Robot-fighting leagues, the companies that rent machines to them, and university teams need a boxing humanoid robot that they can buy complete. It stands in guard, steps, punches and kicks in ordinary boxing gloves and head guard. It takes blows, falls, and is back in the next bout. One person carries and services it between rounds with hand tools.

The buyers' software is written for one lidar and one depth camera, so both are given. They must see the floor and the opponent, if possible past the guard. The venues' chargers fix the battery voltage. A referee must be able to cut the drives by radio.

The maker builds small electric machines and assembles them on benches. Tooling has to pay back within a year, so a tool that serves two places is worth some effort. There is no rework station: whatever moves must be tested before it goes in.

| Need | Target or limit |
|---|---|
| Volume | 4,000 a year |
| Manufacturing cost | at most US$9,000 |
| Height, head bare | 1.32 m |
| Width, upper arms down and forearms forward | at most 450 mm |
| Mass in boxing kit | at most 40 kg |
| Driven axes | 23 |
| Load on each fist | 2 kg |
| Legs | rise on one leg from a knee bent to a right angle |
| Falls and blows, without lasting damage | own weight on one fist; 1 kN on the forehead |
| Battery | exchangeable, 46.8 V nominal, 2 h of running |
| Lidar | 65 mm square, 60 mm high, four M3 threads at 36 x 48 mm |
| Depth camera | 90 x 25 x 25 mm, two M3 threads 45 mm apart |
| Surroundings | indoors, dry |

**Design reasoning**

**What a squat and a fall ask for**

I start from the 40 kg limit, which weighs 392 N. With 335 mm from hip to knee and 300 mm from knee to ankle, a right-angled knee stands 223 mm off the line from hip to ankle. Rising on one leg then takes 392 × 0.223 = 87 N m. A kick or a landing needs more, so I give the knee 139 N m. The finished robot comes to 35.9 kg, or 352 N, and I use that from here on. On two legs the same crouch takes 39 N m a knee, under the 42 N m that the drive holds continuously.

A fall puts 352 N across one fist, 150 mm past the wrist. That is 87 N m at the elbow. With the arm straight out it is 152 N m at the shoulder, 432 mm away.

**Where twenty-three axes go**

Each leg gets six, so that the foot can be placed and turned freely. Each arm gets five: three at the shoulder, the elbow and the forearm's roll. The last one turns the waist, which puts the trunk behind a punch. A nodding head or a bending waist would take an axis from an arm, so the neck is fixed.

**One drive, in two sizes**

All joints share one drive layout: nine large drives of 82 mm diameter for hips, knees and waist, and fourteen small ones of 57 mm for arms and ankles. A strain-wave gear would give 30 to 1 or more in one stage, but 23 such precision gears don't suit the cost aim. A single planetary stage is cheap, but with a 78-tooth ring and an 18-tooth sun it gives only 5.3 to 1. The motor would need 27 N m for the knee, and one of 75 mm gives 6.4.

Two planetary stages give 22.7 to 1 at knee and hip roll: 6.4 × 22.7 × 0.96 = 139 N m. A 30-tooth first sun gives the faster 15.3 to 1 for hip pitch, hip yaw and waist, where I limit the peak to 88 N m. At the knee's peak each output planet bears 139 / (3 × 0.0204) = 2.3 kN, on a needle bearing rated at 2.7 kN. We cut the large gears ourselves. The small 16 to 1 set is bought; it gives 25 N m.

Crossed rollers carry each output. The small bearing takes 8.5 kN on a 45 mm track, about 190 N m of tilt. The worst fall, on an arm straight out to the side, puts 352 × 0.472 = 166 N m on the first one in the shoulder.

The housing's wall is only 3.5 mm round the stator, which leaves no room for flange screws. The links therefore grip the housings in split clamps; only the ankle drives are bonded into closed sleeves. A radial pin keys each housing, 5 mm thick on the large drive: the knee's peak puts up to 3.9 kN on it, or 197 MPa in shear.

**Ankles worked from the calf**

The toe reaches 142 mm ahead of the ankle, so standing on it takes 352 × 0.142 = 50 N m. One small drive at the ankle gives half of that, and a large one is wider than the 78 mm shoe. I stack two small drives in the calf and let both work on both axes through cranks and tie rods. At 25 N m a 21 mm crank pulls with 1,190 N. Two rods at 23 mm ahead of the ankle give 55 N m in pitch, and at 15 mm to each side 36 N m in roll, before losses. After them I count on 50 N m in pitch, just what the toe asks, so that stand has to be tested. The upper drive stands 3 mm further forward, so that its rod clears the lower crank.

**A narrow trunk built round its drives**

The hip pitch drives lie back to back across the pelvis, with 6 mm between their covers. Their plugs stand 5.6 mm high and are turned a quarter turn apart. The waist drive stands above them. Two castings close round all three, and they are the same part, used in front and behind.

The shoulder pitch drives sit inside the torso frame, clamped between its halves. Hung outside, they would add 57 mm a side and bring 401 mm of width to 515. Below them the frame forms a bay, into which the battery slides from the left.

**Fists and a head that take blows**

Each fist is rubber on an aluminium core that runs 130 mm to the knuckles. The lidar hangs dome down under a roof in the head, and the camera looks 48° down in front of it. Both hang on one spine of 26 x 18 mm behind the lidar, where it hides little of the view. The head guard is open-faced, with one window of 110 x 100 mm before the visor. An eye slot with a 58 mm gap at the nose would leave both little more than half that width to look through. A 1 kN blow at the brow acts 115 mm above the spine's foot. On a section modulus of about 1,000 mm³ that gives 115 MPa.

**Dies where they pay, wax where it is thick**

At 4,000 robots a year, pressure die casting in A380 suits the housings, the pelvis, the thighs, the torso frame and most links. The shin, forearm and front shoulder each hang on one solid cheek, 11, 8.5 and 12.5 mm thick, which a die would leave porous. These, the foot frame and the head bracket are investment-cast in A356 and heat-treated. Cranks and ankle crosses are investment-cast in 42CrMo4. Most body covers are moulded in PC-ABS. Output carriers and rotor hubs are turned from 7075.

The hip pitch link has a pin hole at each end, so one die serves left and right.

**Power and signals through the shafts**

No cable hangs outside to be caught by a glove. Each drive has a hollow shaft with a nylon liner of 7.6 mm bore. A leg's loom, two 3.2 mm cores and a signal pair, runs through it from plug to plug. Clips and rubber sleeves grip the loom on both sides of a joint, so that no twist reaches a contact.

The 46.8 V pack feeds a power board, which carries a 60 A main fuse. The radio receiver's contact alone holds the drive rail on. Two fans cool the hips, and a heat pipe leads heat from each knee into the thigh.

**Order of building, and service**

Each drive is assembled, calibrated and run on the bench. Where a loom goes on through its shaft, that is fitted there too. The pelvis closes round its three drives, then torso and head go on. The trunk's covers follow only when every loom is plugged into its board. Legs and arms are built outward: thread the loom through the next link, bolt that on, lay in the next drive, plug in, close the cap. Most limb drives come out the same way; those of ankle and shoulder yaw are bonded in, and are changed with their link. The tie rods have a right-hand and a left-hand thread, and set the foot square.

**Against the brief**

The model still lacks one change that this list asks for before release: the larger waist bearing.

- Volume: the dies and moulds suit 4,000 a year; that they pay back within one is not costed.
- Cost: not costed; every piece and die has to be priced against the US$9,000 before release. The shared drive layout, the castings that serve two places, the bought small gears and the absence of brakes serve it.
- Height: met, 1,318 mm of 1,320 bare; the guard adds about 55 mm.
- Width: met, 401 mm of 450 over the gloves.
- Mass: met, 35.9 kg of 40 in kit.
- Carried and serviced by one person: not shown. The neck has a handle, but 35.9 kg is over the 25 kg that ISO 11228-1 takes as reference for one lifter; the buyer has to be asked about a trolley. Hand tools suit the screws; a change of drive between rounds has to be timed.
- Axes: met, 23.
- 2 kg on each fist: met for short spells. With the arm straight out, the load alone, 95 mm past the wrist, takes 7.7 N m at the shoulder, and I estimate that the arm adds about 6. That is within the 25 N m peak but over the 8 N m rating, so a long hold needs a bent arm. How long the drive stands it straight is to be measured; if that is too short for the buyer, the shoulder needs a stronger one.
- Rising on one leg: the torque is there, 79 N m of 139; balance is to be tested.
- Weight on one fist: to be tested. The elbow's cheek sees 99 MPa, the shoulder's 148 MPa with the arm straight. That is the weight at rest, which also puts 166 of its 190 N m on the first shoulder bearing. The shock of a landing has to be worked out, and whatever it overloads made stronger. About its own axis an arm joint holds only 25 N m and then gives way; whether the gear sets, good for 30 N m, survive a hard landing is part of that test.
- 1 kN on the forehead: not met yet. The spine's foot, at 115 MPa, is to be tested. Held steadily, it would also tilt the waist's bearing with 496 N m, while that bearing's 8.7 kN bear about 300. The trunk's inertia has to take the rest of a short blow. I can't count on that, and the 82 mm drive has no room for a stronger bearing. Before release the waist needs a larger one outside the drive, between pelvis and waist bracket, to take the tilt. Its seats in both, and how it shares the load with the drive's own bearing, have still to be worked out.
- Battery: 46.8 V and exchangeable, met. Two hours: to be tested; 421 Wh allows 210 W on average, of which computer and sensors take about 35.
- Lidar and camera: both fit their threads. Sight of floor and opponent past the guard: met ahead. With the robot upright, the lidar is 1.22 m up and sees 28° to each side, from 7° up to 22° down. That takes in an opponent 1.5 m away from 0.61 m up to above the head, and the floor from 3.0 m on. The camera, 1.26 m up, sees from 19° to 60° down, which is the floor from 0.7 to 3.7 m ahead, and 25° to each side. The guard's cheeks and chin, and the robot's own raised gloves, still hide parts of both fields. A glove is larger than the window, but soft, and may press through it on the visor; what the visor stands is to be tested.
- Radio stop: provided. There are no brakes, so the robot sinks when it is used. As the rail drops, each driver board shorts its motor's windings through the three lower transistors of its bridge, which slows the sinking. A capacitor behind a diode feeds their gates and nothing else: 22 µF that lose 10 µA take 22 × 5 / 10 = 11 s to fall from 10 V to the 5 V that the gates need. Whether the transistors bear a short at full speed, how fast the robot comes down, whether it is down within those 11 s, and which way it topples, has to be tested before anyone stands beside it.
- Indoors, dry: met; the ankle and the head are open, and suit nothing wetter.

Three more weak spots stay open. The looms twist over a short length and are wearing parts, whose life is still to be found by test. The controller must keep all drives together under 60 A, which has to be proved with both legs at work. At the ends of both ankle ranges a rod may carry 2,600 N, more than the lower screw holds by friction, so its close hole takes the rest. Whether the screw works loose there must be worked out; if it does, it needs a fitted shank.

design.py (build123d, millimetres) builds the pieces and their assembly, and ends with product, the parts list, where each made piece names the folder of its shop programs. Its other words: bodies: what moves as one, the first standing still; joins: how the copies of a body hold; joints: a tree, each at 0 in the pose drawn; loops: pins that close a linkage; couples: gears, screws, belts and cables; cables: drawn only; order: each copy with the way it comes from, and how far; show: about six seconds of the product at work; yearly: how many are made in a year; spec: the ratings, loads, sizes and flows of such a product; drives: what moves each axis; tools: tool points with their payload; balances: it walks, flies, swims or balances. Part 1 of 5:

FILE: design.py
"""Humanoid robot, 1.32 m, 23 axes, in boxing kit. Each link is drawn in its own frame: X forward, Y left, Z up, the origin on its joint."""

import functools
import math
from collections import defaultdict
from dataclasses import dataclass, replace

from build123d import *


X, Y, Z = Vector(1, 0, 0), Vector(0, 1, 0), Vector(0, 0, 1)
FROM_BASE = (Align.CENTER, Align.CENTER, Align.MIN)

# Axes of the left side, each from the one before
HIP_DROP = 103  # hip pitch axis, under the pelvis origin
HIP_FACE = 71  # output face of the hip pitch drive, from the middle
ROLL_OUT, ROLL_DROP, THIGH_TILT = 45.5, 30, 10
YAW_AHEAD, YAW_DROP = 25, 124
KNEE_BACK, KNEE_OUT, KNEE_DROP = 78, 2, 177
SHIN = 300
ANKLE_DROP, SOLE_DROP = 18, 35
SHOULDER_OUT, SHOULDER_UP, SHOULDER_RISE = 100, 292, 16
SHOULDER_FACE = 4.5  # output face of the shoulder pitch drive, along its axis
ARM_ROLL_OUT, ARM_ROLL_DROP = 33.5, 14
ARM_YAW_OUT, ARM_YAW_DROP = 6, 103
ELBOW_AHEAD, ELBOW_DROP = 16, 81
WRIST_OUT, WRIST_DROP = 2, 10

# Each axis: its range on the left side, and its angle as drawn on the left and on the right. The controller keeps the ranges, and keeps each limb off the trunk
WAIST_RANGE, WAIST_ANGLE = (-155, 155), -9
AXES = {
    "hip pitch": ((-154, 154), -69, -14),
    "hip roll": ((-30, 170), 23, -23),
    "hip yaw": ((-158, 158), -7, -30),
    "knee": ((0, 165), 44, 20),
    "ankle pitch": ((-50, 30), -2, -9),
    "ankle roll": ((-15, 15), -10, 9),
    "shoulder pitch": ((-177, 153), -44, -49),
    "shoulder roll": ((-91, 129), 28, -2),
    "shoulder yaw": ((-150, 150), 6, -16),
    "elbow": ((-60, 120), -10, -25),
    "wrist": ((-113, 113), 0, 0),
}
STANCE, HEADING = (319, -30), -26
# At the joint: rated and peak N m, degrees a second; each gear stage loses 2 %
RATINGS = {"Hip": (28, 88, 1830), "Knee": (42, 139, 1140), "Small": (8, 25, 2120), "ankle pitch": (16, 50, 1930), "ankle roll": (11, 35, 2120)}

# Castings and mouldings
DRAFT = 1.5
SLOPE = math.tan(math.radians(DRAFT))
CAST_WALL, COVER_WALL = 3.5, 2.2
STOCK = 0.5  # on cast faces that are machined
SEAM = 0.3  # between a cover and its neighbour
PANEL_SEAM = (1.4, 0.6)  # moulded into a cover: width, depth
CLAMP_GAP = 0.6  # between a clamp's halves

# Fits
PRESS = 0.03  # interference on the diameter
HUB_PRESS = 0.04  # aluminium on steel, with enough left when the motor is hot
BEARING_PRESS, PLANET_PRESS = 0.01, 0.02  # on a ground shaft, and in a ground bore
BEARING_BOND = 0.03  # play of a bearing ring that is bonded to aluminium
BOND = 0.05  # play of a bonded seat
CHAMFER = 0.4
BACKLASH = 0.06  # at each gear
CLEARANCE = {2: 2.4, 2.5: 2.9, 3: 3.4, 4: 4.5, 5: 5.5, 6: 6.6}  # ISO 273 medium
PITCH = {2: 0.4, 2.5: 0.45, 3: 0.5, 4: 0.7, 5: 0.8, 6: 1.0}
CAP_HEAD = {2: 3.8, 2.5: 4.5, 3: 5.5, 4: 7, 5: 8.5, 6: 10}  # ISO 4762
SUNK_HEAD = 2.24  # ISO 10642, in diameters


@dataclass(frozen=True)
class Drive:
    """One size of joint drive. z runs from the output face to the back, and X points at the locating pin. Its inside is"""

    name: str
    d: float
    length: float
    nose: float  # where the housing begins
    bearing: tuple  # crossed rollers: bore, outside, front and back of the outer ring
    module: float
    ring_teeth: int
    ring_d: float
    sun_teeth: int  # of the output stage
    carrier_back: float
    planets: tuple  # output stage, from and to
    plate: tuple  # first carrier
    first_planets: tuple
    wall: tuple  # between gears and motor
    stator: tuple  # outside, bore
    stack: tuple
    winding: float
    rotor_bore: float
    back: float  # the housing's end, on which the board lies
    pin: tuple  # planet pins of the output stage, which also dowel the next link
    key: tuple  # locating pin: diameter, length, depth in the ring gear
    key_at: float
    bolt: int
    bolt_length: int
    bolt_circle: float
    hub: float  # thickness of the link that is bolted on
    plug_at: float
    plug: tuple  # both plugs: along the radius, across, height over the rear cover
    mouth: float  # in the rear cover, where the loom turns into the shaft
    bridge: tuple  # the ring of transistors on the board: radius, width
    lead: float  # of the windings
    band_wall: float  # of the clamp round the housing
    clamp_screw: float
    clamp_length: int
    clamp_span: float
    lug: tuple  # of the link: diameter, height
    ear: tuple  # of the cap: width, and height under the screw's head, where the band has curved clear of it


LARGE = Drive(
    name="Large", d=82, length=68, nose=1, bearing=(60, 76, 4, 12), module=0.8, ring_teeth=78, ring_d=72, sun_teeth=24, carrier_back=13.5,
    planets=(13.9, 23.1), plate=(23.3, 26), first_planets=(26.2, 31.1), wall=(31.5, 34), stator=(75, 55), stack=(38, 56), winding=3, rotor_bore=44, back=60,
    pin=(8, 25), key=(5, 10, 2), key_at=17.5, bolt=5, bolt_length=16, bolt_circle=40, hub=4.5, plug_at=25, plug=(18, 16.6, 5.6), mouth=20, bridge=(27, 6), lead=1.8,
    band_wall=4, clamp_screw=4, clamp_length=25, clamp_span=89, lug=(8, 8), ear=(8.8, 17),
)
SMALL = Drive(
    name="Small", d=57, length=57, nose=0.5, bearing=(37, 53, 3, 9), module=0.6, ring_teeth=72, ring_d=50, sun_teeth=24, carrier_back=9,
    planets=(9.3, 16), plate=(16.3, 18.5), first_planets=(18.8, 22.7), wall=(23, 25), stator=(50, 36), stack=(28, 46), winding=2.4, rotor_bore=29, back=49.5,
    pin=(5, 18), key=(4, 6, 1), key_at=12.5, bolt=3, bolt_length=12, bolt_circle=30, hub=4.5, plug_at=18, plug=(5.5, 27.6, 4), mouth=14, bridge=(17.9, 4), lead=1.2,
    band_wall=3, clamp_screw=2.5, clamp_length=16, clamp_span=61, lug=(5.4, 5), ear=(5.5, 11),
)
FIRST_SUN = {"Hip": (LARGE, 30), "Knee": (LARGE, 18), "Small": (SMALL, 24)}
PLANETS, BOLTS = 3, 6
DOWEL_OUT = 2  # planet pins, beyond the output face
CARRIER_COLLAR = (3, 1)  # behind the output bearing: over its bore, least thickness
RING_PITCH = 0.5  # thread of the bearing clamp ring
ROTOR_BEARING = (12, 21, 5)  # 6801
NEEDLE_BEARING, NEEDLE_CAGE = (8, 12, 8), (7, 10, 4.7)  # HK0808 in each output planet, K 7 x 10 x 5 in each first planet
JOURNAL = 5  # on the first carrier; a ground race is bonded over each
SHIM = 0.2  # hardened rings between the gears' ends and the aluminium
SHIMS = {"Planet shim": (14, 8, SHIM), "Sun shim": (15, 9, SHIM), "Wall shim": (71.8, 30, SHIM), "Rotor spacer": (14.5, 12, 0.5)}  # outside, bore, thickness
BEARING_LIP, BEARING_BOSS, ROTOR_RECESS = 1, 24.5, 26.5
TUBE_D, TUBE_WALL, TUBE_START, TUBE_PAST = 9, 0.5, 2, 3.2  # ground to h7
LINER, LINER_FLARE = 7.6, 11.4  # the nylon liner in that tube: bore, and across its flared front end
GUIDE = (10.4, 4, 13.6, 1.8)  # on the tube's end: its socket's diameter and length, its collar, the radius of its bell mouth
SHAFT_BORE, SUN_BORE, PINION_BORE, PLANET_PLAY = 9.5, 9.3, 11.2, 0.04
AIR_GAP, SLOTS, POLES = 0.6, 18, 20
# Each encoder reads a disc of 32 and 31 pole pairs. Their field falls to 1/e in 0.4 mm, so that the other disc, behind the board, adds 0.2 %
CODE_DISC, CODE_TRACKS = (29, 12, 2), (26.08, 18.88)  # outside, bore, height; the tracks' diameters for the iC-MU
CHIP_HEIGHT = 0.9  # of the driver board's QFN and DFN packages
CODE_GAP = CHIP_HEIGHT + 0.4  # from board to disc
HEAT_PAD, HEAT_PAD_ARC = (1, 2.2), (102, 142)  # from and to, over the board; start and sweep
BOARD, BOARD_HOLE, BOARD_RIM = 1.6, 11, 1.7
PHASE_ANGLES = (125, 180, 235)
LID_SCREW, LID_SCREWS, LID_SEAT, LID_WALL = 2, 4, 4, 1.8
LID_LUG = (6, 1)  # inside the rear cover, round each screw's seat: diameter, and its gap over the board
LID_LEDGE, BARE_RIM = 4.2, 0.8  # the rear cover bears on the board so far in from the drive's outside; no copper lies there, nor within the bare rim beyond

# A loom is loose power cores of 0.05 mm strands in thin FEP (200 C), and its twisted signal pairs: the cores' diameter, the pairs', their number
ARM_LOOM, LEG_LOOM, WAIST_LOOM, BATTERY_LOOM = (2.1, 1.4, 1), (3.2, 2, 1), (2.4, 1.2, 4), (5.2, 0, 0)  # 1.5, 4, twice 2.5 and 10 mm2 a pole
# Each loom is gripped on both sides of its joint, so that neither twist nor pull reaches a contact: a clip's bore, its middle and its floor over the base
CLIPS = {"Arm loom clip": (4.2, 1.5, 0.4), "Leg loom clip": (6.4, 2, 0.4), "Stand-off loom clip": (6.4, 9.2, 6.1)}
CLIP_LENGTH, CLIP_FOOT, CLIP_WALL = 4, (15, 1), 0.6
SIGNAL_CABLE, BEND = 3, 3.1  # diameter, and the bends' radius in diameters
PLUGS = {"Main plug": (22, 16, 10), "Leg plug": (8, 18, 10), "Arm plug": (13.5, 5.5, 10)}  # a header with its plug
POWER_PLUGS = {"battery": ("Main plug", -36, 25), "hips": ("Main plug", 0, -34), "left arm": ("Arm plug", 30, 40), "right arm": ("Arm plug", -30, 40)}  # on the board
POWER_HEADERS = {"buses": (4.5, 33), "stop": (-8.5, 34), "supply": (-22, -39)}  # small headers on the same board
HIP_PLUGS = {"trunk": ("Main plug", 0, 10), "left leg": ("Leg plug", 17, 10), "right leg": ("Leg plug", -17, 10), "waist": ("Leg plug", -28, 10)}

# Clamps round the drives: size, width, and the screws' distance along the drive
CLAMPS = {"hip": (LARGE, 52, 17), "leg": (LARGE, 28, 15), "arm": (SMALL, 48, 38), "wrist": (SMALL, 16, 9)}
CABLE_HOLE = 12  # in the hub of each link
GROMMET, PELVIS_GROMMET = (16, 13.6, 3.5, 19, 1), (22, 19.6, 5, 24, 1)  # hole, bore, length, flange, its thickness
CABLE_SLEEVE, SHIN_SLEEVE, ARM_SLEEVE = (8.5, 6.4, 6), (5.6, 4.2, 8), (5.6, 4.2, 6)  # hole, bore, length; they line the looms' holes and grip the cores
GROOVE_DEPTH, GROOVE_SLEEVE_AT = 3, 21  # the loom's middle under an arm cheek's inner face, and its sleeve from the axis
CABLE_CAPS = {LARGE: (47, 9, 10, 8, 90), SMALL: (35, 7, 8, 2, 135)}  # nose: from the axis, radius; height; tongue beside the drive; screws from the nose
CAP_PANEL = (((-5, 0), (18, -12), (32, 0), (18, 12)), 3, 0.7)  # raised on the elbow's cable cap: corners, their radius, height
CAP_WALL = 1.6
CAP_BOSS = 32  # raised as high in the middle of a large cable cap
COVER_SCREW, COVER_SCREW_LENGTH = 2.9, 9.5  # tapping screws of the covers
PILOT, METAL_PILOT = 2.3, 2.6  # their holes in plastic and in aluminium
PILLAR, BOSS, PILLAR_FLOOR, HEAD_ROOM = 8.6, 5.8, 2.5, 6

# Leg. A row is (z, y from, y to, x from, x to, fullness in front and behind, x of the widest line)
ROLL_FACE = 27  # output face of the hip roll drive
PETAL = [(-126, -48.4, 48.4, 10, 79, 3.6, 24), (-92, -48.4, 48.4, 10, 80, 3.6, 24), (-55, -45, 45, 10, 76, 3.7, 24), (-15, -39, 39, 10, 67, 3.9, 24), (44, -38, 38, 10, 51, 4, 24)]
PETAL_END = dict(end=(34, "barrel"))
PETAL_CREASE = [(-140, 55), (-95, 56), (-50, 52), (0, 44), (60, 34)]
PETAL_SHELF, PETAL_ROOF = -49, 2.5  # above the yaw drive
PETAL_CLIP = -26  # z of the loom's clip under the cover
PETAL_FIXINGS = [(59, y, -44) for y in (-28.5, 28.5)]  # a driver reaches them between the two drives
THIGH = [
    (-214, -23, 26, -66, -42, (3, 6), -48), (-198, -26, 27, -66, -29, (3, 5), -36), (-177, -28, 27, -66, -19, (3, 5), -29),
    (-150, -31, 28, -62, -4, (3, 5), -18), (-125, -34, 31, -41, 9, (3, 4), -8), (-95, -38, 36, -37, 23, (3, 3.8), 3),
    (-50, -44, 43, -41, 40, (3, 3.2), 16), (3, -47, 47, -46, 54, (3, 2.7), 25),
]
THIGH_WALLS, KNEE_WALL = (7, 7, 7, 7, 7, 6.5, 5, 4.5), 7  # at each row, and round the knee drive
THIGH_FIXINGS = [(15, 28, -52), (15, -28, -52), (-4, 14, -110)]
KNEE_FACE = 28  # output face of the knee drive, from the thigh's middle
HEAT_PIPE, HEAT_PIPE_AT = (3, 8, 100), (-26, -2, -122)
CALF = [
    (-312, -22, 22, -14, 24, (4, 5), 9.5), (-285, -22, 22, -14, 25, (4, 5), 9.5), (-245, -23, 23, -19, 32, (4, 5), 15),
    (-205, -27, 27, -25, 41, (4, 5), 21), (-183, -32, 32, -29, 47, (4, 5), 25), (-160, -37, 37, -37, 53, (3.6, 5), 29),
    (-130, -38.4, 38.4, -46, 58, (3.2, 4), 32), (-85, -38.8, 38.8, -46, 62, (3, 4), 34), (-40, -37, 39.5, -52, 64, (3, 10), 34), (40, -32, 39.5, -52, 64, (3, 10), 34),
]
CALF_WALLS = [(7, 11), (7, 11), (7, 9), (6, 7), (5, 5)] + [(CAST_WALL, CAST_WALL)] * 5  # at each row, of the sides and of the back; the open lower shin carries the leg's twist
CALF_TOP, CALF_BACK, CALF_WEB, CALF_CORNER, CALF_PLATE, CHEEK = -44, -31, (2, 5.5), 16, 11.8, 33
SHIN_COVER_TOP, SHIN_COVER_HEM = [(-45, 10), (-44, 37), (-38, 44), (-6, 55), (-4, 70), (60, 70), (60, 10)], -188  # (z, x)
SHIN_FIXINGS = [(34, 2, -177.8), (46, -19.5, -110)]
SHIN_HOLES = [(-9, -236), (9, -236), (0, -274)]  # (y, z) in the lower shin's back
CALF_LIP = (34, -175.2, -40)  # under the calf plate: width, z of its top, x of its edge
ANKLE_DRIVES, ANKLE_FACES = (-84, -143), (24, 21)  # the upper drive stands further forward, so that its rod clears the lower crank
CHEEK_ROOT = (20, -63, 34, 48)  # joins the knee's cheek to the whole length of the upper drive's sleeve: y, z, width, height
CALF_SCREWS = [(y, z) for y in (-27, 27) for z in (-59, -113.5)]
KNEE_WELL, SHOULDER_WELL, ARM_WELL = (54, 15), (40, 16), (40, 12.5)  # round the output screws: diameter, and the disc's top over the output face
KNEE_OUTPUT = replace(LARGE, hub=11, bolt_length=20)  # the shin hangs on one cheek of 1200 mm3, which bears 580 N sideways at the sole
ELBOW_OUTPUT = replace(SMALL, hub=8.5, bolt_length=16)  # the forearm's cheek has 880 mm3: the robot's weight on one glove gives 100 MPa
SHOULDER_OUTPUT = replace(SMALL, hub=12.5, bolt_length=20)
CRANK, CRANK_D, CRANK_BALL, CRANK_BOSS = 21, 39, 16.5, 11
CRANK_LEVEL = -6  # the ankle's pitch at which the cranks lie level
# At the drive's peak a rod carries 1190 N in mid range and 2600 N where both ranges end. The M6 screw of class 12.9 is drawn to 15 kN, of its nut's 20.9 kN; it holds 2250 N by friction, and the rest in its close hole
ROD_END = (6, 6.75, 18, 12.7, 30, 10)  # PHS 6: bore, eye's width, eye, ball, length, shank
# The ankle's ranges tilt an upper eye by 8 degrees and a lower one by 19; their spacers allow 14 and 22
SPACERS = {"Upper": (10.5, 8.6, 11, 0.5), "Lower": (14, 7.4, 13, 0.7)}  # width over both, neck, flange, its thickness
LOCK_NUT, JAM_NUT = (10, 5.2, 6), (10, 3.2, 3.2)  # ISO 7719 and ISO 4035 M6: across flats, height of the hexagon, whole height
ROD_D, ROD_RUN_OUT = 7, 2  # between the threaded ends, and from each thread to its shoulder
ROD_THREAD, ROD_ENGAGED, ROD_FLATS = 18, 9, (6, 18)  # a right-hand and a left-hand end; across the spanner flats, and their length
FOOT_LEVER = (23, 15, 12)  # the rods' lower balls, from the roll axis
ROD_RELIEF = (17, 16, 20)  # in the shin's fork, for the lower rod ends: ahead of the ankle, above it, diameter
FORK, ANKLE_LUG, CROSS_D, CROSS_LENGTH = 30, 9, 15, 34
ANKLE_PLAY = 0.2  # of the cross with its bushes, along each pin
ANKLE_PIN, ANKLE_BUSH = (8, 40, 50), (8, 10, 5.5, 15, 1)  # diameter, and length for pitch and roll; bore, outside, length, flange, its thickness
# (x, y from, y to, z from, z to, fullness above and below, z of the welt)
SHOE = [
    (-64, -31, 31, -41, 10, (4.5, 4), -29), (-32, -34, 34, -41, 12, (5, 4), -29), (10, -35, 35, -41, 12, (5, 4), -29), (38, -36, 36, -41, 11, (4, 4), -29),
    (66, -38, 38, -41, -2, (2.8, 4), -29), (100, -39, 39, -41, -13, (2.8, 4), -29), (142, -35, 35, -41, -19, (3, 4), -29),
]
SHOE_ENDS = dict(start=(26, "barrel"), end=(36, "barrel"), axes="XYZ")
SHOE_MOUTH, FOOT_PLATE = (74, 58, 6), 5  # length, width and middle of the opening
SHOE_FIXINGS = [(-44, 0, -6), (62, 0, -14)]

# Pelvis
WAIST_FACE = 16  # output face of the waist drive
PELVIS = [(-158, -48, 48, -54, 46, (4.5, 3), 0), (-125, -56, 56, -74, 64, (6.5, 3.6), 0), (-85, -61, 61, -76, 64.5, (6.5, 3.6), 0), (-55, -61, 61, -68, 62, (5, 3.4), 0), (-26, -58, 58, -58, 58, (5, 3.2), 0)]
PELVIS_ENDS = dict(start=(14, "flat"), end=(8, "flat"))
PELVIS_SCREWS = [(18, -147.5), (62, -147.5), (51, -58.5), (44.5, -38), (44.5, 7)]  # (y, z) on one side
PELVIS_POSTS, PELVIS_POST = [(side * y, z) for side in (1, -1) for y, z in ((5, -119), (37, -87))], 48
PELVIS_FIXINGS = [(44, y, -45) for y in (-30, 30)]
PELVIS_PANEL = [(32, -138), (42, -120), (42, -56)]  # (y, z) of the seam round the rear panel
WAIST_BEADS, BEAD = (-6, -16), (2.5, 1)  # z of the rings round the waist column; their radius and height
PELVIS_CABLE = -70  # z of the cables' way into the frame
FAN, FAN_HOLES, FAN_AT = (40, 10), 32, 21
STATUS_LIGHT = (42, 6, -60)  # width, height, z

# Torso. A row is (z, y from, y to, x from, x to, fullness in front and behind, x of the seam)
TORSO = [
    (50, -72, 72, -60, 60, (5, 9), 0), (85, -81, 81, -66, 67, (4.6, 9), 0), (125, -90, 90, -71, 72, (4.2, 9), 0), (190, -100, 100, -72, 78, (4.2, 9), 0),
    (245, -108.5, 108.5, -70, 77, (4.2, 8), 0), (260, -108.5, 108.5, -68, 74, (4.6, 7), 0), (300, -99, 99, -60, 61, (5.6, 7), 0), (331, -90, 90, -50, 48, (7, 7), 0),
]
TORSO_ENDS = dict(start=(5, "flat"), end=(7, "flat"))
FRAME_BAY = [(54, 60), (72, 112), (84, 246)]  # (y, z) round the battery
FRAME_YOKE = [(82, 242), (103.4, 258.4), (85.5, 323)]
FRAME_DEPTH, YOKE_DEPTH, BAY_WALL, YOKE_WALL, NECK_WALL = 45, 35, 3.5, 4.5, 3
FRAME_SCREWS = [(22, 64.5), (64, 103.5), (87, 251.5), (68.5, 318.5)]
FRAME_DOWEL, FRAME_DOWEL_AT, FRAME_LAND = (4, 12), (58, 86), 7.2  # round the bay the halves meet on lands and dowels; at the yoke they stand apart, and clamp the drives
WAIST_FLANGE = (86, 98, 4)
FRAME_FEET = [(x, y) for x in (-36, 36) for y in (-42, 42)]
CHEST_FIXINGS = [(x, side * y, z) for x, y, z in ((FRAME_DEPTH, 44, 94), (YOKE_DEPTH, 36, 300)) for side in (1, -1)]
BACK_FIXINGS = [(-49, y, z) for y, z in ((-28, 102), (28, 102), (-68, 190), (68, 190))]
FLANK_AT, FLANK_LEAN, FLANK_PITCH = (14, 78.9, 78), 14, 14  # two sunk screws low in each flank of the back shell: behind the seam, out, up
HEM, CHEST_SEAM = 58, (44, 320)  # z of the seam round the back shell's foot; x of those down the chest's flanks, and z of their top
BACK_PLATE = [(56, 62), (75, 150), (80, 240), (68, 288)]  # (y, z) of the seam round it
FRAME_WAYS = [(FRAME_DEPTH, -12, 79), (YOKE_DEPTH, 30, 260), (YOKE_DEPTH, -30, 260)]  # for cables
BATTERY_WAY, WAIST_WAY = (FRAME_DEPTH, -70, 230), (FRAME_DEPTH, 0, 96)  # in the front half only
SOCKET, SOCKET_AT, SOCKET_HOLES = (30, 8, 30), 203, 18  # takes the battery's blades
BOARD_SIZE, BOARD_AT, BOARD_HOLES, BOARD_POST = (100, 90), 175, (90, 80), 49
BATTERY, BATTERY_AT, BATTERY_END = (80, 120), 179, -66
BATTERY_PLAY, BARB = 0.3, (24, 1.1)  # on each side; width and height of the latches' barbs
LATCH_STRIP = (34, 96, 1.2)  # raised round the latches: width, length, height
BATTERY_STOPS = {1: (-45, -5), -1: (-45, 45)}  # ribs of the front and the rear frame, on which the pack ends; from its middle
BLADE, BLADE_PITCH, SOCKET_GAP = (12, 6, 1.5), 12, 0.6  # the pack's two blades; the socket stands clear of the pack
MODULE, MICROPHONES = (24, 18, 6), (56, 10, 5)
SENSOR_AT, RECEIVER_AT, MICROPHONES_AT = (-35, 0, 262), (-35, 0, 298), (35, 0, 304)
SPEAKER, SPEAKER_AT, PORT = (40, 14), 272, (26, 15)
HANDLE, HANDLE_AT = (114, 83, 12, 8), 332  # width, reach; the bar's width and height
FINGER_SCOOP = (104, -38.5, 316)  # in the back shell, 32 clear of the handle's bar: width, x of its wall, z from which its floor slopes out
NECK = [(323, -81, 81, -32, 30, 3.5, 0), (331, -77, 77, -31, 29, 3.4, 0), (338, -57, 57, -30, 28, 2.7, 0), (349, -37, 37, -28, 27, 2.2, 0), (366, -27, 27, -26, 25, 2, 0), (376, -25, 25, -25, 24, 2, 0)]
NECK_SCREWS = [(x, y) for x in (-12, 12) for y in (-39, 39)]
NECK_POST, NECK_FLARE = 9, 6  # inside the collar: each post's foot, and the angle at which a screw's post widens round its counterbore
NECK_WELL, NECK_PILOT = 6.2, (3.6, 11)  # cored in that post: the counterbore, and the screw's hole with its depth
EYE_OUT = 67
HEAD = [(366, -33, 33, -32, 46, 2.4, 0), (385, -48, 48, -47, 64, 2.6, 0), (420, -61, 61, -62, 77, 2.8, 0), (465, -66, 66, -70, 83, (3, 2.6), 0), (527, -64, 64, -67, 80, 2.6, 0)]
HEAD_END = dict(end=(50, "dome"))
HEAD_FIXINGS, BROW_FIXING = [(26, y, 449) for y in (-52, 52)], (38, 0, 504)  # of the front shell, to the rear one and to the bracket
HEAD_HEM, VISOR_FRAME = 438, 8  # under the head guard the shells end above the lidar's field, but for a frame round the visor
VISOR = (86, 100, 438)  # width, height, z of its middle
LIGHT_STRIP, LIGHT_BAR = 4, 461  # its width round the visor, and z of its bar across it
PANE_GAP = 0.12  # for the adhesive round the strip and each pane
FACE_LIGHT, FACE_LIGHT_AT = (20, 10, 5), 44  # shines into the foot of that strip
LIDAR, LIDAR_AT, LIDAR_HOLES = (65, 38, 22), (-6, 0, 476), (36, 48)  # Livox Mid-360: square, height, dome
CAMERA, CAMERA_TILT, CAMERA_HOLES = (90, 25, 25), 48, 45  # RealSense D435i
CAMERA_LENSES, STEREO_MIDDLE = (-32, -17, 4, 32), 7.5  # along the camera; the middle of its stereo pair lies on that of the head
SPINE, SPINE_BACK, SPINE_KNEE = (26, 18), -57.5, 414  # width and depth; x of its back, and z at which that leans in to the foot
BRACKET_FOOT, BRACKET_CREST = (49, 13), (8, 497)  # diameter, thickness; width, z of its top
BRACKET_WIDTH, BRACKET_WALL, BRACKET_KNEE = 68, 5, 29  # of the lidar's roof, and x at which it rises to the camera
GUARD = [(362, -36, 36, 26, 80, 2.3, 52), (387, -66, 66, -20, 102, 2.4, 30), (425, -85, 85, -100, 112, 2.5, 8), (480, -92, 92, -100, 117, 2.5, 8), (530, -88, 88, -72, 121, 2.5, 16), (580, -72, 72, -26, 114, 2.4, 36)]
GUARD_CROWN, LINING_GRIP = [(490, -56, 56, -60, 66, 2.6, 0), (590, -44, 44, 4, 86, 2.4, 38)], 0.4
PIPING, BROW_PATCH = (5, 1.8), (118, 56, 520)  # of guard and gloves: width, height; the sewn-on patch: width, height, z
FACE_GAP = (110, 100, 435, 22)  # the guard's window before the visor: width, height, z of its middle, radius of its corners
LOOP, NAPE_LOOP, CUFF_LOOP = (9, 2.2), (-92, 0, 423), (4, -34, 0)  # of tape: radius, half thickness; where guard and glove have one
EAR = (-26, 480, 27, 42, 12)  # x, z, half width and half height of its ring, padding

# Arm
ARM_ROLL_FACE, ELBOW_FACE, WRIST_FACE = 27, 22, 98
SHOULDER = [(-66, -28.4, 40.4, -34.4, 34.4, 2.2, 0), (-48, -28.4, 40.4, -36, 36.5, 2.7, 0), (-25, -28.6, 40.2, -40, 40.5, 6, 0), (0, -29, 39, -41, 41, 9, 0), (33, -30, 34, -41, 41, 9, 0)]
SHOULDER_END = dict(end=(31, "barrel"))
SHOULDER_ROOM, SHOULDER_SCREWS = (35.8, -36.5), (-55.5, -62)  # radius and rear face of the room for the pitch link; z of the clamp screws
SHOULDER_SPOTS = [(-9, 39.5, -18), (-9, 39.5, -44)]  # screw seats in the rear half's outer face; they stay blind
SHOULDER_GROOVE = 41  # how far the loom's groove runs down the cheek
SKIRT = (62, -96)  # the yaw drive's seat runs on inside the upper arm's sleeve, past the drive's pin: diameter, z of its end
SHOULDER_SWEEP = [(-60, -46), (-8, -46), (18, -31), (30, -7), (60, -7), (60, 60), (-60, 60)]  # (y, z)
UPPER_ARM = [
    (-85, -26.6, 21.4, -23, 20, (4, 4.4), 6), (-62, -27, 21.4, -24.5, 24, (4, 3.6), 5), (-48, -28, 22, -26, 27, 3, 4),
    (-22, -31, 30, -31, 31, 2.3, 1), (0, -33.6, 33.6, -33.6, 33.6, 2.1, 0), (38, -34.4, 34.4, -34.4, 34.4, 2.1, 0),
]
SLEEVE_BORE, SLEEVE_TOP, PAD_BACK = 62.8, 36, 5
ARM_SPOTS = [((-14, 28.5, -14), (0.4, -0.9, 0.15)), ((-13, 20.3, -46), (0.3, -0.95, 0.1))]  # screw seats in the upper arm's outer face: place, way in; it is cast in one piece, so they stay blind
SCOOP = [(-1, 36), (-20, 21.5), (-45, 8), (-90, 7), (-90, 36)]  # (z, x), room for the forearm
# (x, z from, z to, y from, y to, fullness, y of the widest line)
FOREARM = [(-29, -29, 29, -20, 31, 6, 2.3), (3, -33, 28, -20, 32, 6, 2.3), (38, -42, 22, -20, 34.5, 3.4, 2.3), (58, -43.3, 23.3, -20, 35, 2.3, 2.3), (74, -43.3, 23.3, -20, 35, 2.1, 2.3), (92, -42, 22, -20, 34, 2.1, 2.3)]
FOREARM_END = dict(start=(28, "barrel"), axes="XZY")
WRIST_CLAMP_AT = 66
# The wrist core is the fist's bone, and runs to its knuckles. Two keys take the wrist's peak into the rubber with 0.9 MPa
CORE, CORE_KEYS, CORE_DRAFT = (48, 130, 37.4), (7.5, 57), 0.75  # diameter, length, bore at the hub; width, and height over both
HAND_SCREWS = (24, 44)  # along each key; their heads stand in the rubber as pegs
HAND = [(12, -28, 28, -32.5, 32.5, 2, 0), (50, -28, 28, -32.5, 32.5, 2.1, 0), (95, -27, 27, -33, 33, 2.3, 0), (160, -31, 26.5, -34, 34, 2.4, 0)]
GLOVE = [
    (6, -37, 37, -40, 40, 2.4, 0), (35, -39, 39, -43, 43, 2.4, 0), (78, -36, 39, -43, 43, 2.4, 0), (110, -34, 46, -58, 50, 2.5, 0),
    (155, -42, 52, -69, 55, 2.7, 0), (190, -70, 48, -71, 56, 2.8, 0), (255, -78, 32, -65, 52, 2.8, 0),
]
THUMB = [(88, -30, 10, 10, 44, 2.2, 27), (128, -52, 4, 16, 62, 2.2, 39), (162, -66, -10, 18, 64, 2.2, 41), (206, -78, -30, 10, 54, 2.2, 32)]
STRAP, STRAP_TAB = (14, 66, 4), (44, 72, 14)  # from, to, thickness; its piped end on the back of the wrist: width, length, corners


# ---------------------------------------------------------------- Features


def across(at, along, x_dir=None):
    """The plane through a point, square to a direction."""
    return Plane(origin=at, z_dir=along, x_dir=x_dir)


def sided(at, side):
    """A point or direction of the left side, on that side."""
    x, y, z = at
    return Vector(x, side * y, z)


def polar(r, angle, z=0):
    return Vector(r * math.cos(math.radians(angle)), r * math.sin(math.radians(angle)), z)


def broken(profile):
    """A closed half section of (diameter, z) corners; a third number chamfers that corner."""
    points = []
    for k, corner in enumerate(profile):
        here = Vector(corner[0] / 2, corner[1])
        if len(corner) == 2:
            points.append(here)
        else:
            points += [here + (Vector(p[0] / 2, p[1]) - here).normalized() * corner[2] for p in (profile[k - 1], profile[(k + 1) % len(profile)])]
    return [(p.X, p.Y) for p in points]


def turned(profile):
    """That half section, revolved about Z."""
    with BuildPart() as part:
        with BuildSketch(Plane.XZ):
            with BuildLine():
                Polyline(*broken(profile), close=True)
            make_face()
        revolve(axis=Axis.Z)
    return part.part


def ring(outside, bore, z0, z1, edge=0):
    """The half section of a plain ring, with its edges broken."""
    return [(d, z, edge) if edge and d else (d, z) for d, z in ((bore, z0), (outside, z0), (outside, z1), (bore, z1))]


def rod(at, along, d, length, draft=0):
    """A round post or hole from a point; with draft it narrows on its way."""
    if not draft:
        return Solid.make_cylinder(d / 2, length, across(at, along))
    return Solid.make_cone(d / 2, d / 2 - length * math.tan(math.radians(draft)), length, across(at, along))


@dataclass(frozen=True)
class Cut:
    """A machined feature, from its mouth inward. kind: drill, tap, ream, flat (a flat-bottomed hole), face (milled flat), seat (bored) or slot (d wide, along run)."""

    kind: str
    at: Vector
    along: Vector
    d: float
    depth: float
    sink: float = 0  # countersink at the mouth
    through: bool = False
    run: Vector = None

    @property
    def drill(self):
        return round(self.d - PITCH[self.d], 2) if self.kind == "tap" else round(self.d - 0.2, 1) if self.kind == "ream" else self.d

    @property
    def drilled(self):
        return self.depth + (3 * PITCH[self.d] if self.kind == "tap" else 1 if self.kind == "ream" else 0) * (not self.through)

    def solid(self):
        if self.kind == "slot":
            return across(self.at, self.along, self.run).location * Pos(-self.run.length / 2, -self.d / 2) * Solid.make_box(self.run.length, self.d, self.depth)
        point = 0.3 * self.drill if self.kind in ("drill", "tap") or self.drilled > self.depth else 0
        mouth = [(self.sink, 0), (self.d, (self.sink - self.d) / 2)] if self.sink else [(self.d, 0)]
        core = [(self.drill, self.depth), (self.drill, self.drilled)] if self.drilled > self.depth else []
        return across(self.at, self.along).location * cutter(((0, 0), *mouth, (self.d, self.depth), *core, (0, self.drilled + point)))

    def placed(self, plane):
        return replace(self, at=plane.from_local_coords(self.at), along=plane.from_local_coords(self.along) - plane.origin)

    def mirrored(self):
        return replace(self, at=sided(self.at, -1), along=sided(self.along, -1))


cutter = functools.cache(turned)


def machine(cuts):
    """Takes machined features out of the part that is being built."""
    add([cut.solid() for cut in cuts], mode=Mode.SUBTRACT, clean=False)


def gear_outline(module, teeth, tip=1, root=1.25, thinner=BACKLASH):
    """Involute teeth of 20 degrees, one of them on +X."""
    pitch, pressure = module * teeth / 2, math.radians(20)
    base, top, bottom = pitch * math.cos(pressure), pitch + tip * module, pitch - root * module
    foot = max(base, bottom)

    def half(r):
        angle = math.acos(min(base / r, 1))
        return math.degrees((math.pi * module / 2 - thinner) / (2 * pitch) + math.tan(pressure) - pressure - math.tan(angle) + angle)

    edges = []
    for k in range(teeth):
        middle = k * 360 / teeth
        for way in (-1, 1):
            edges.append(Edge.make_three_point_arc(*(polar(r, middle + way * half(r)) for r in (foot, (foot + top) / 2, top))))
            if foot > bottom:
                edges.append(Edge.make_line(*(polar(r, middle + way * half(foot)) for r in (bottom, foot))))
        edges.append(Edge.make_line(polar(top, middle - half(top)), polar(top, middle + half(top))))
        edges.append(Edge.make_line(polar(bottom, middle + half(foot)), polar(bottom, middle + 360 / teeth - half(foot))))
    return Face(Wire(edges))


def toothed(outline, z0, z1, mode=Mode.ADD):
    extrude(Pos(0, 0, z0) * outline, amount=z1 - z0, dir=Z, mode=mode)


def pad(plane, width, height, radius, depth, draft=DRAFT):
    """A block with round corners that stands on the plane and narrows by the draft."""
    lean = depth * math.tan(math.radians(draft))
    outlines = []
    for z, less in ((0, 0), (depth, lean)):
        outline = Face.make_rect(width - 2 * less, height - 2 * less)
        outlines.append(plane.location * Pos(0, 0, z) * outline.fillet_2d(max(radius - less, 0.5), outline.vertices()).outer_wire())
    return Solid.make_loft(outlines, ruled=True)


def block(x=(-600, 600), y=(-600, 600), z=(-600, 600)):
    return Solid.make_box(x[1] - x[0], y[1] - y[0], z[1] - z[0], Plane((x[0], y[0], z[0])))


def past(at, way):
    """All that lies beyond a point."""
    return across(at, way).location * block(z=(0, 600))


def spot(axes, *sizes):
    return Vector(*(sizes[axes.index(name)] for name in "XYZ"))


def prism(corners, span=(-300, 300), axes="ZYX", radius=0):
    """An outline of (along, high) corners, drawn across the span."""
    face = Face(Wire.make_polygon([spot(axes, s, span[0], v) for s, v in corners]))
    return Solid.extrude(face.fillet_2d(radius, face.vertices()) if radius else face, spot(axes, 0, span[1] - span[0], 0))


def beyond(line, side, before=(), after=(), axes="ZYX", reach=700):
    """All on one side of a smooth line of (along, high) points, with straight runs before and after it."""
    first, last = [*before, line[0]][0], [line[-1], *after][-1]
    rest = [line[-1], *after, (reach, last[1]), (reach, side * reach), (-reach, side * reach), (-reach, first[1]), *before, line[0]]
    curve, corners = ([spot(axes, s, -reach, v) for s, v in points] for points in (line, rest))
    edge = Edge.make_spline(curve) if len({round(v, 4) for _, v in line}) > 1 else Edge.make_line(curve[0], curve[-1])
    return Solid.extrude(Face(Wire([edge, *(Edge.make_line(a, b) for a, b in zip(corners, corners[1:]))])), spot(axes, 0, 2 * reach, 0))


# ---------------------------------------------------------------- Sculpted bodies

TIP = math.radians(78)  # a round end turns so far before it is closed flat


def section(row, side, slope, axes):
    """The outline of a row. Fullness: 2 an ellipse, 3 full, 8 nearly square. Both halves lean in from the widest line by the draft."""
    s, u0, u1, v0, v1, above, below, mid, closing = row
    centre, half, edges = (u0 + u1) / 2, (u1 - u0) / 2, []
    for high, power in ((v1 - mid, above), (v0 - mid, below)):
        lean, corner = min(slope * abs(high), 0.5 * half), 2 ** (-1 / power)
        far = 1 - 0.208 * ((1 - corner) / 0.293) ** 2.5
        near = (16 * corner - 5 - 6 * far) / 4
        quarter = [(1, 0), (1, near), (far, far), (near, 1)]
        poles = [spot(axes, s - closing * SLOPE * side * high * b, centre + way * a * (half - lean * b), mid + high * b) for way, run in ((1, quarter), (-1, quarter[::-1])) for a, b in run]
        edges.append(Edge.make_bspline(poles, [0] * 5 + [1] * 3 + [2] * 5, 4))
    return Wire([edges[side < 0], Edge.make_line(spot(axes, s, u0, mid), spot(axes, s, u1, mid))] if side else edges)


def between(rows, s):
    """The row at s, on curves that pass through the given ones and never overshoot them."""
    rates = [[(v - u) / (b[0] - a[0]) for u, v in zip(a, b)] for a, b in zip(rows, rows[1:])]
    slopes = [rates[0], *([2 * p * q / (p + q) if p * q > 0 else 0 for p, q in zip(a, b)] for a, b in zip(rates, rates[1:])), rates[-1]]
    k = sum(row[0] < s for row in rows[1:-1])
    h = rows[k + 1][0] - rows[k][0]
    t = (s - rows[k][0]) / h
    return [(1 + 2 * t) * (1 - t) ** 2 * a + t * (1 - t) ** 2 * h * p + t * t * (3 - 2 * t) * b + t * t * (t - 1) * h * q for a, b, p, q in zip(rows[k], rows[k + 1], slopes[k], slopes[k + 1])]


def laid(rows, wall=0, start=None, end=None, **_):
    """Rows at even steps. An end is (depth, how): a "dome", a "barrel" (round as seen along the pull), a "roll" (round from the side) or "flat" with a round edge."""
    rows = [(*r[:5], *(r[5] if isinstance(r[5], tuple) else (r[5], r[5])), r[6]) for r in rows]
    near = [(rows[max(k - 1, 0)], rows[min(k + 1, len(rows) - 1)]) for k in range(len(rows))]
    rows = [(r[0], *(r[i] + wall * math.hypot(1, (b[i] - a[i]) / (b[0] - a[0])) * (1 if i % 2 else -1) for i in range(1, 5)), *r[5:]) for r, (a, b) in zip(rows, near)]
    first, last = rows[0][0] + (start[0] if start else -bool(wall)), rows[-1][0] - (end[0] if end else -bool(wall))
    lead, tail = (max(1.5 * how[0], (last - first) / 3) if how else 0 for how in (start, end))
    count, out = 16 + 6 * bool(start) + 6 * bool(end), []
    for i in range(count):
        run = first - lead + i * (last + tail - first + lead) / (count - 1)
        way, how, part = (-1, start, (first - run) / lead) if start and run < first else (1, end, (run - last) / tail) if end and run > last else (0, (wall, "dome"), 0)
        depth, angle = (how[0] - wall) / math.sin(TIP), TIP * part
        s, u0, u1, v0, v1, above, below, mid = between(rows, min(max(run, first), last) + way * depth * math.sin(angle))
        f, u = math.cos(angle), (u0 + u1) / 2
        fu, fv = {"dome": (f, f), "roll": (0.7 + 0.3 * f, f), "barrel": (f, 1 - (1 - f) ** 4 * 1.3), "flat": (1, 1)}[how[1]]
        edge = depth * (1 - f) * (how[1] == "flat")
        out.append((s, u + (u0 - u) * fu + edge, u + (u1 - u) * fu - edge, mid + (v0 - mid) * fv + edge, mid + (v1 - mid) * fv - edge, above, below, mid, way * part))
    return out


def body(rows, wall=0, start=None, end=None, side=0, axes="ZYX"):
    """A smooth solid through rows; axes names the ways along, across and high. With wall: the room inside, which runs past an open end. side: only the half above (1) or below (-1) the widest line."""
    rows = [(*r[:7], r[7] - side * bool(wall), r[8]) for r in laid(rows, wall, start, end)]
    near = [(rows[max(k - 1, 0)], rows[min(k + 1, len(rows) - 1)]) for k in range(len(rows))]
    steep = [min(math.hypot(1, max(abs(b[1] - a[1]), abs(b[2] - a[2])) / (b[0] - a[0])), 4) for a, b in near]
    return Solid.make_loft([section(r, side, SLOPE * s, axes) for r, s in zip(rows, steep)])


def half_shell(rows, wall, side, **ends):
    """Starts the part that is being built as a half shell."""
    add(body(rows, side=side, **ends))
    add(body(rows, wall, side=side, **ends), mode=Mode.SUBTRACT)


def within(room, *solids):
    """Adds ribs and bosses as far as they lie in that room."""
    add([piece for solid in solids for piece in solid.intersect(room).solids()])


def other_side(part):
    with BuildPart() as mirrored:
        add(part, clean=False)
        mirror(about=Plane.XZ, mode=Mode.REPLACE)
    return mirrored.part


# ---------------------------------------------------------------- Standard parts


@functools.cache
def make_screw(standard, d, length):
    """ISO 4762 cap, ISO 10642 countersunk or pan-head tapping screw; the shank points to -Z."""
    if standard == "ISO10642":
        top, head = 0, [(d, -(SUNK_HEAD - 1) * d / 2), (SUNK_HEAD * d, 0)]
    elif standard == "ISO4762":
        top, head = d, [(d, 0), (CAP_HEAD[d], 0), (CAP_HEAD[d], d, d / 10)]
    else:
        top = 0.83 * d
        head = [(d, 0), (1.9 * d, 0), (1.9 * d, top, 0.4 * d)]
    with BuildPart() as screw:
        add(turned([(0, -length), (d, -length, d / 8), *head, (0, top)]))
        with BuildSketch(Plane.XY.offset(top)):
            RegularPolygon((0.4 if standard == "ISO4762" else 0.32) * d, 6, major_radius=False)
        extrude(amount=-0.45 * d, mode=Mode.SUBTRACT)
    return screw.part


@functools.cache
def make_dowel(d, length):
    return turned(ring(d, 0, 0, length, 0.3))


@functools.cache
def make_nut(flats, hexagon, height):
    with BuildPart() as nut:
        with BuildSketch():
            RegularPolygon(flats / 2, 6, major_radius=False)
        extrude(amount=hexagon)
        Cylinder(flats / 2 - 0.1, height, align=FROM_BASE)
        Hole(ROD_END[0] / 2)
    return nut.part


@functools.cache
def make_grommet(hole, bore, length, flange, thick):
    return turned([(bore, thick, 0.5), (flange, thick, 0.4), (flange, 0), (hole + PRESS, 0), (hole + PRESS, -length, 0.4), (bore, -length, 0.4)])


@functools.cache
def make_cable_sleeve(hole, bore, length):
    return turned(ring(hole + PRESS, bore, -length, 0, 0.2))  # as squeezed in its hole, like the grommet


@functools.cache
def make_loom_clip(bore, middle, floor):
    """The loom runs along X. Drawn as closed, without its hinge and latch"""
    standing = (Align.CENTER, Align.MIN)
    with BuildPart() as clip:
        with BuildSketch(Plane.YZ):
            Rectangle(bore + CLIP_WALL, middle, align=standing)
            with Locations((0, middle)):
                Circle(bore / 2 + CLIP_WALL)
                Circle(bore / 2, mode=Mode.SUBTRACT)
            Rectangle(bore, floor, align=standing)
            with GridLocations((CLIP_FOOT[0] + bore) / 2, 0, 2, 1):
                Rectangle((CLIP_FOOT[0] - bore) / 2, CLIP_FOOT[1], align=standing)
            Rectangle(2 * bore, bore, align=(Align.CENTER, Align.MAX), mode=Mode.SUBTRACT)
        extrude(amount=CLIP_LENGTH / 2, both=True)
    return clip.part


@functools.cache
def make_plain_ring(outside, bore, height):
    """A code disc or a shim."""
    return turned(ring(outside, bore + BOND, 0, height))


@functools.cache
def make_planet_bearing(bore, outside, width):
    """A needle bearing, drawn as one ring"""
    return turned(ring(outside, bore + PLANET_PLAY, -width / 2, width / 2))


@functools.cache
def make_rotor_bearing_ring(outer):
    bore, outside, width = ROTOR_BEARING
    return turned(ring(outside, bore + 3.3, 0, width) if outer else ring(bore + 2.9, bore, 0, width))


# ---------------------------------------------------------------- Joint drives


def planet_teeth(size, sun):
    return (size.ring_teeth - sun) // 2


def orbit(size, sun):
    """Radius of the planets' centres."""
    return size.module * (sun + planet_teeth(size, sun)) / 2


def pin_places(size, sun, z=0):
    return [polar(orbit(size, sun), k * 360 / PLANETS, z) for k in range(PLANETS)]


def bolt_places(size, z=0):
    return [polar(size.bolt_circle / 2, (k + 0.5) * 360 / BOLTS, z) for k in range(BOLTS)]


def lid_places(size, z=0):
    return [polar((size.d - CAP_HEAD[LID_SCREW]) / 2, (k + 0.5) * 360 / LID_SCREWS, z) for k in range(LID_SCREWS)]


def phase_places(size, z=0):
    return [polar(size.stator[0] / 2 - 3.5, angle, z) for angle in PHASE_ANGLES]


def ring_thread(size):
    return size.bearing[1] + 1


def key_foot(size):
    return size.ring_d / 2 - size.key[2]


def boss_end(size):
    return size.wall[0] + BEARING_LIP + 2 * ROTOR_BEARING[2]


def gear_bore(size):
    """The housing's front bore: thread, output bearing seat, ring gear seat."""
    _, outside, front, back = size.bearing
    return [(ring_thread(size), size.nose), (ring_thread(size), front + 0.2), (ring_thread(size) - 0.54, front + 0.2), (ring_thread(size) - 0.54, front + 1), (outside + BEARING_BOND, front + 1.4), (outside + BEARING_BOND, back), (size.ring_d + BOND, back, 0.2), (size.ring_d + BOND, size.wall[0])]


def motor_room(size):
    """As cast, from the stator's shoulder round to the end of the bearing boss."""
    shoulder = size.stator[0] - 2
    return [(shoulder, size.stack[0]), (shoulder - 0.4, size.wall[1], 0.5), (BEARING_BOSS + 1, size.wall[1], 0.5), (BEARING_BOSS, boss_end(size))]


def housing_cuts(size):
    return [Cut("ream", Vector(size.d / 2, 0, size.key_at), -X, size.key[0] - 0.02, (size.d - size.ring_d) / 2 + 1, through=True), *(Cut("tap", at, -Z, LID_SCREW, 5) for at in lid_places(size, size.back))]


def housing_profile(size):
    seat, lip = ROTOR_BEARING[1] + BEARING_BOND, size.wall[0] + BEARING_LIP
    outside = [(size.d, size.nose, CHAMFER), (size.d, size.back, 0.2)]
    stator_seat = [(size.stator[0] + BOND, size.back, 0.2), (size.stator[0] + BOND, size.stack[0])]
    bearing_seat = [(seat, boss_end(size), CHAMFER), (seat, lip), (seat - 2, lip), (seat - 2, size.wall[0])]
    return [*outside, *stator_seat, *motor_room(size), *bearing_seat, *gear_bore(size)[::-1]]


@functools.cache
def make_drive_housing(size):
    with BuildPart() as housing:
        add(turned(housing_profile(size)))
        machine(housing_cuts(size))
    return housing.part


def clamp_ring_cuts(size):
    return [Cut("drill", polar(size.bearing[1] / 2 - 1.5, angle, size.nose), Z, 1.5, 4, through=True) for angle in (0, 180)]  # for a pin spanner


def clamp_ring_profile(size):
    bore, outside, front, _ = size.bearing
    clear = (bore + outside) / 2 + 1.5
    return [(outside - 7, size.nose), (ring_thread(size), size.nose, CHAMFER), (ring_thread(size), front, CHAMFER), (clear, front), (clear, front - 0.4), (outside - 7, front - 0.4)]


@functools.cache
def make_clamp_ring(size):
    with BuildPart() as clamp:
        add(turned(clamp_ring_profile(size)))
        machine(clamp_ring_cuts(size))
    return clamp.part

@functools.cache
def make_output_bearing_ring(size, outer):
    """Crossed roller bearing of the 8 mm slim section, ordered with a wider inner ring that reaches the output face. The rollers are drawn as a ridge on it"""
    bore, outside, front, back = size.bearing
    track, middle, half = (bore + outside) / 2, (front + back) / 2, (back - front) / 4
    if outer:
        return turned([(track + 0.5, front), (outside, front, 0.3), (outside, back, 0.3), (track + 0.5, back), (track + 0.5, middle + half), (track + 0.1 + 2 * half, middle), (track + 0.5, middle - half)])
    nose, step = [(bore, 0, 0.3), (outside - 7.5, 0), (outside - 7.5, front), (track - 0.5, front)], bore + CARRIER_COLLAR[0] + 0.2
    recess = [(step, back), (step, collar_at(size))] if collar_at(size) < back else []
    return turned([*nose, (track - 0.5, middle - half - 0.25), (track + 2 * half, middle), (track - 0.5, middle + half + 0.25), (track - 0.5, back), *recess, (bore, collar_at(size), 0.3)])


def collar_at(size):
    return min(size.bearing[3], size.carrier_back - CARRIER_COLLAR[1])


def carrier_profile(size):
    seat, collar = size.bearing[0] - BEARING_BOND, size.bearing[0] + CARRIER_COLLAR[0]
    return [(TUBE_D - PRESS, 0, 1.5), (seat, 0, CHAMFER), (seat, collar_at(size)), (collar, collar_at(size)), (collar, size.carrier_back), (TUBE_D - PRESS, size.carrier_back)]


def carrier_cuts(size):
    pins = [Cut("ream", at, Z, size.pin[0] - 0.02, size.carrier_back, through=True) for at in pin_places(size, size.sun_teeth)]
    return pins + [Cut("tap", at, Z, size.bolt, size.carrier_back, through=True) for at in bolt_places(size)]


@functools.cache
def make_output_carrier(size):
    with BuildPart() as carrier:
        add(turned(carrier_profile(size)))
        machine(carrier_cuts(size))
    return carrier.part


def ring_gear_teeth(size):
    return gear_outline(size.module, size.ring_teeth, tip=1.25, root=0.9, thinner=-BACKLASH)


def ring_gear_cuts(size):
    return [Cut("flat", Vector(size.ring_d / 2, 0, size.key_at), -X, size.key[0] + 0.1, size.key[2])]


def ring_gear_profile(size, bore):
    front, back = size.planets[0], size.wall[0] - SHIM
    return [(bore, front), (size.ring_d, front), (size.ring_d, back, 0.6), (bore, back)]


@functools.cache
def make_ring_gear(size):
    with BuildPart() as gear:
        add(turned(ring_gear_profile(size, 0)))
        toothed(ring_gear_teeth(size), size.planets[0], size.wall[0], Mode.SUBTRACT)
        machine(ring_gear_cuts(size))
    return gear.part


def gear_blank(tip, bore, z0, z1, lead=CHAMFER):
    """Teeth and bore have a lead-in at the end that goes in first."""
    return [(bore, z0), (tip, z0), (tip, z1, lead), (bore, z1, 0.3)]


@functools.cache
def make_gear(module, teeth, bore, z0, z1):
    with BuildPart() as gear:
        toothed(gear_outline(module, teeth), z0, z1)
        add(turned(gear_blank(module * (teeth + 2) + 1, bore, z0 - 1, z1, CHAMFER + 0.5)), mode=Mode.INTERSECT)
    return gear.part


def output_planet(size):
    return size.module, planet_teeth(size, size.sun_teeth), NEEDLE_BEARING[1] - PLANET_PRESS, *size.planets


def output_sun(size):
    return size.module, size.sun_teeth, SUN_BORE, size.planets[0], size.plate[1]


def first_planet(gearing):
    size, sun = FIRST_SUN[gearing]
    return size.module, planet_teeth(size, sun), NEEDLE_CAGE[1] + PLANET_PLAY / 2, *size.first_planets


def first_carrier_outline(gearing):
    """A disc whose splined hole takes the output sun's teeth."""
    size, sun = FIRST_SUN[gearing]
    spline = gear_outline(size.module, size.sun_teeth, tip=1.05, root=1.15, thinner=0)
    return Face(Wire.make_circle(math.ceil(orbit(size, sun)) + NEEDLE_CAGE[0] / 2 + 1), [spline.outer_wire()])


@functools.cache
def make_first_carrier(gearing):
    """Its three journals are of one piece with it, and hardened; the knee's peak bends them with 130 MPa."""
    size, sun = FIRST_SUN[gearing]
    foot, end = size.plate[1], size.first_planets[1] - 0.3
    with BuildPart() as carrier:
        toothed(first_carrier_outline(gearing), *size.plate)
        with PolarLocations(orbit(size, sun), PLANETS):
            add(turned([(0, foot), (JOURNAL + 0.4, foot), (JOURNAL, foot + 0.2), (JOURNAL, end, 0.3), (0, end)]))
    return carrier.part


def planet_race_profile(stock=0):
    return ring(NEEDLE_CAGE[0] + stock, JOURNAL + BOND - stock, 0, LARGE.first_planets[1] - LARGE.plate[1], 0.25)


@functools.cache
def make_planet_race():
    return turned(planet_race_profile())


def rotor_shaft_profile(gearing, stock=0):
    """Behind the pinion: a collar, and the ground seat of bearings, hub and code disc."""
    size, sun = FIRST_SUN[gearing]
    seat, collar = ROTOR_BEARING[0] + BEARING_PRESS + stock, 13.4 if size is SMALL else min(14.5, size.module * (sun - 2.1))
    start, shoulder, end = size.first_planets[1], size.wall[0] + BEARING_LIP, size.back - CODE_GAP
    nose = [(SHAFT_BORE, size.first_planets[0]), (PINION_BORE + PRESS + stock, size.first_planets[0], 0.3), (PINION_BORE + PRESS + stock, start)] if size is SMALL else [(SHAFT_BORE, start)]
    return [*nose, (collar, start), (collar, shoulder), (seat, shoulder), (seat, end, CHAMFER), (SHAFT_BORE, end)]


@functools.cache
def make_rotor_shaft(gearing):
    size, sun = FIRST_SUN[gearing]
    with BuildPart() as shaft:
        add(turned(rotor_shaft_profile(gearing)))
        if size is LARGE:
            toothed(Face(gear_outline(size.module, sun).outer_wire(), [Wire.make_circle(SHAFT_BORE / 2)]), *size.first_planets)
    return shaft.part


@functools.cache
def make_gear_set(part):
    """The small drive's two planetary stages, bought as a set: its "ring", "planets" and "pinion", each drawn to its pitch circle"""
    size = SMALL
    pitch, planet = size.module * size.sun_teeth, size.module * planet_teeth(size, size.sun_teeth)
    with BuildPart() as gears:
        if part == "ring":
            add(turned(ring(size.ring_d, size.module * size.ring_teeth + 0.6, size.planets[0], size.wall[0])))
            machine(ring_gear_cuts(size))
        elif part == "pinion":
            add(turned(ring(pitch - 0.6, PINION_BORE, *size.first_planets)))
        else:
            add([turned(ring(pitch, SUN_BORE + 0.2, size.planets[0], size.plate[1])), turned(ring(pitch + 1.5 * planet, SUN_BORE + 0.2, *size.plate))])
            with PolarLocations(orbit(size, size.sun_teeth), PLANETS):
                add(turned(ring(planet + 0.3, size.pin[0] + PLANET_PLAY, *size.planets)))
            with PolarLocations(orbit(size, size.sun_teeth), PLANETS, 180 / PLANETS):
                add(turned(ring(planet + 0.3, 0, size.plate[1], size.first_planets[1])))
    return gears.part


def rotor_disc_seat(size):
    return size.back - CODE_GAP - CODE_DISC[2]


def rotor_hub_profile(size):
    """Its floor stops on the spacer behind the bearings."""
    front, back, floor = size.stack[0], rotor_disc_seat(size), boss_end(size) + SHIMS["Rotor spacer"][2]
    outside, bore = size.rotor_bore - BOND, ROTOR_BEARING[0] - HUB_PRESS
    return [(ROTOR_RECESS, front), (outside, front, 0.3), (outside, back), (bore, back), (bore, floor, CHAMFER), (ROTOR_RECESS, floor)]


@functools.cache
def make_rotor_hub(size):
    with BuildPart() as hub:
        add(turned(rotor_hub_profile(size)))
    return hub.part


@functools.cache
def make_rotor(size):
    outside = size.stator[1] - 2 * AIR_GAP
    with BuildPart() as rotor:
        with BuildSketch(Plane.XY.offset(size.stack[0])):
            Circle(outside / 2)
            Circle(size.rotor_bore / 2, mode=Mode.SUBTRACT)
            with PolarLocations(outside / 2, POLES):
                Rectangle(3, 0.6, mode=Mode.SUBTRACT)  # between the magnets
        extrude(amount=size.stack[1] - size.stack[0])
    return rotor.part


@functools.cache
def make_stator(size):
    with BuildPart() as stator:
        with BuildSketch(Plane.XY.offset(size.stack[0])):
            Circle(size.stator[0] / 2)
            Circle(size.stator[1] / 2, mode=Mode.SUBTRACT)
            with PolarLocations(size.stator[1] / 2, SLOTS):
                Rectangle(2.4, 1.2, mode=Mode.SUBTRACT)  # slot mouths
        extrude(amount=size.stack[1] - size.stack[0])
    return stator.part


@functools.cache
def make_windings(size):
    """The coils' ends on both sides of the stack, and the three phase leads."""
    outside, bore, end = size.stator[0] - 4, size.stator[1] + 2.6, size.stack[1] + size.winding
    with BuildPart() as windings:
        add(turned(ring(outside, bore, size.stack[0] - size.winding, size.stack[0], 0.5)))
        add(turned(ring(outside, bore, size.stack[1], end, 0.5)))
        with Locations(*phase_places(size, end)):
            Cylinder(size.lead / 2, size.back + BOARD + 1 - end, align=FROM_BASE)
    return windings.part


def tube_end(size):
    return size.back + TUBE_PAST


@functools.cache
def make_cable_tube(size):
    with BuildPart() as tube:
        add(turned(ring(TUBE_D, TUBE_D - 2 * TUBE_WALL, TUBE_START, tube_end(size))))
    return tube.part


@functools.cache
def make_liner(size):
    """Keeps the loom off the steel, from the cable guide to the output face."""
    outside, lip = TUBE_D - 2 * TUBE_WALL - BOND, 0.2
    return turned([(LINER, tube_end(size)), (LINER, TUBE_START - lip / 2), (LINER_FLARE - lip, lip / 2), (LINER_FLARE, lip), (outside, TUBE_START), (outside, tube_end(size))])


def guide_seat():
    return BOARD + CODE_GAP - TUBE_PAST


@functools.cache
def make_cable_guide():
    """Covers the turning end of the tube with a bell mouth, and carries the output's code disc; z = 0 on the tube's end."""
    (socket, length, collar, bell), seat = GUIDE, guide_seat()
    throat, outside, bore = LINER / 2, CODE_DISC[1] / 2, (TUBE_D + BOND) / 2
    with BuildPart() as guide:
        with BuildSketch(Plane.XZ):
            with BuildLine():
                Polyline((throat + bell, bell), (outside, bell), (outside, seat), (collar / 2, seat), (collar / 2, seat - 0.8), (socket / 2, seat - 0.8), (socket / 2, -length), (bore + 0.2, -length), (bore, 1 - length), (bore, 0), (throat, 0))
                RadiusArc((throat, 0), (throat + bell, bell), bell)
            make_face()
        revolve(axis=Axis.Z)
    return guide.part
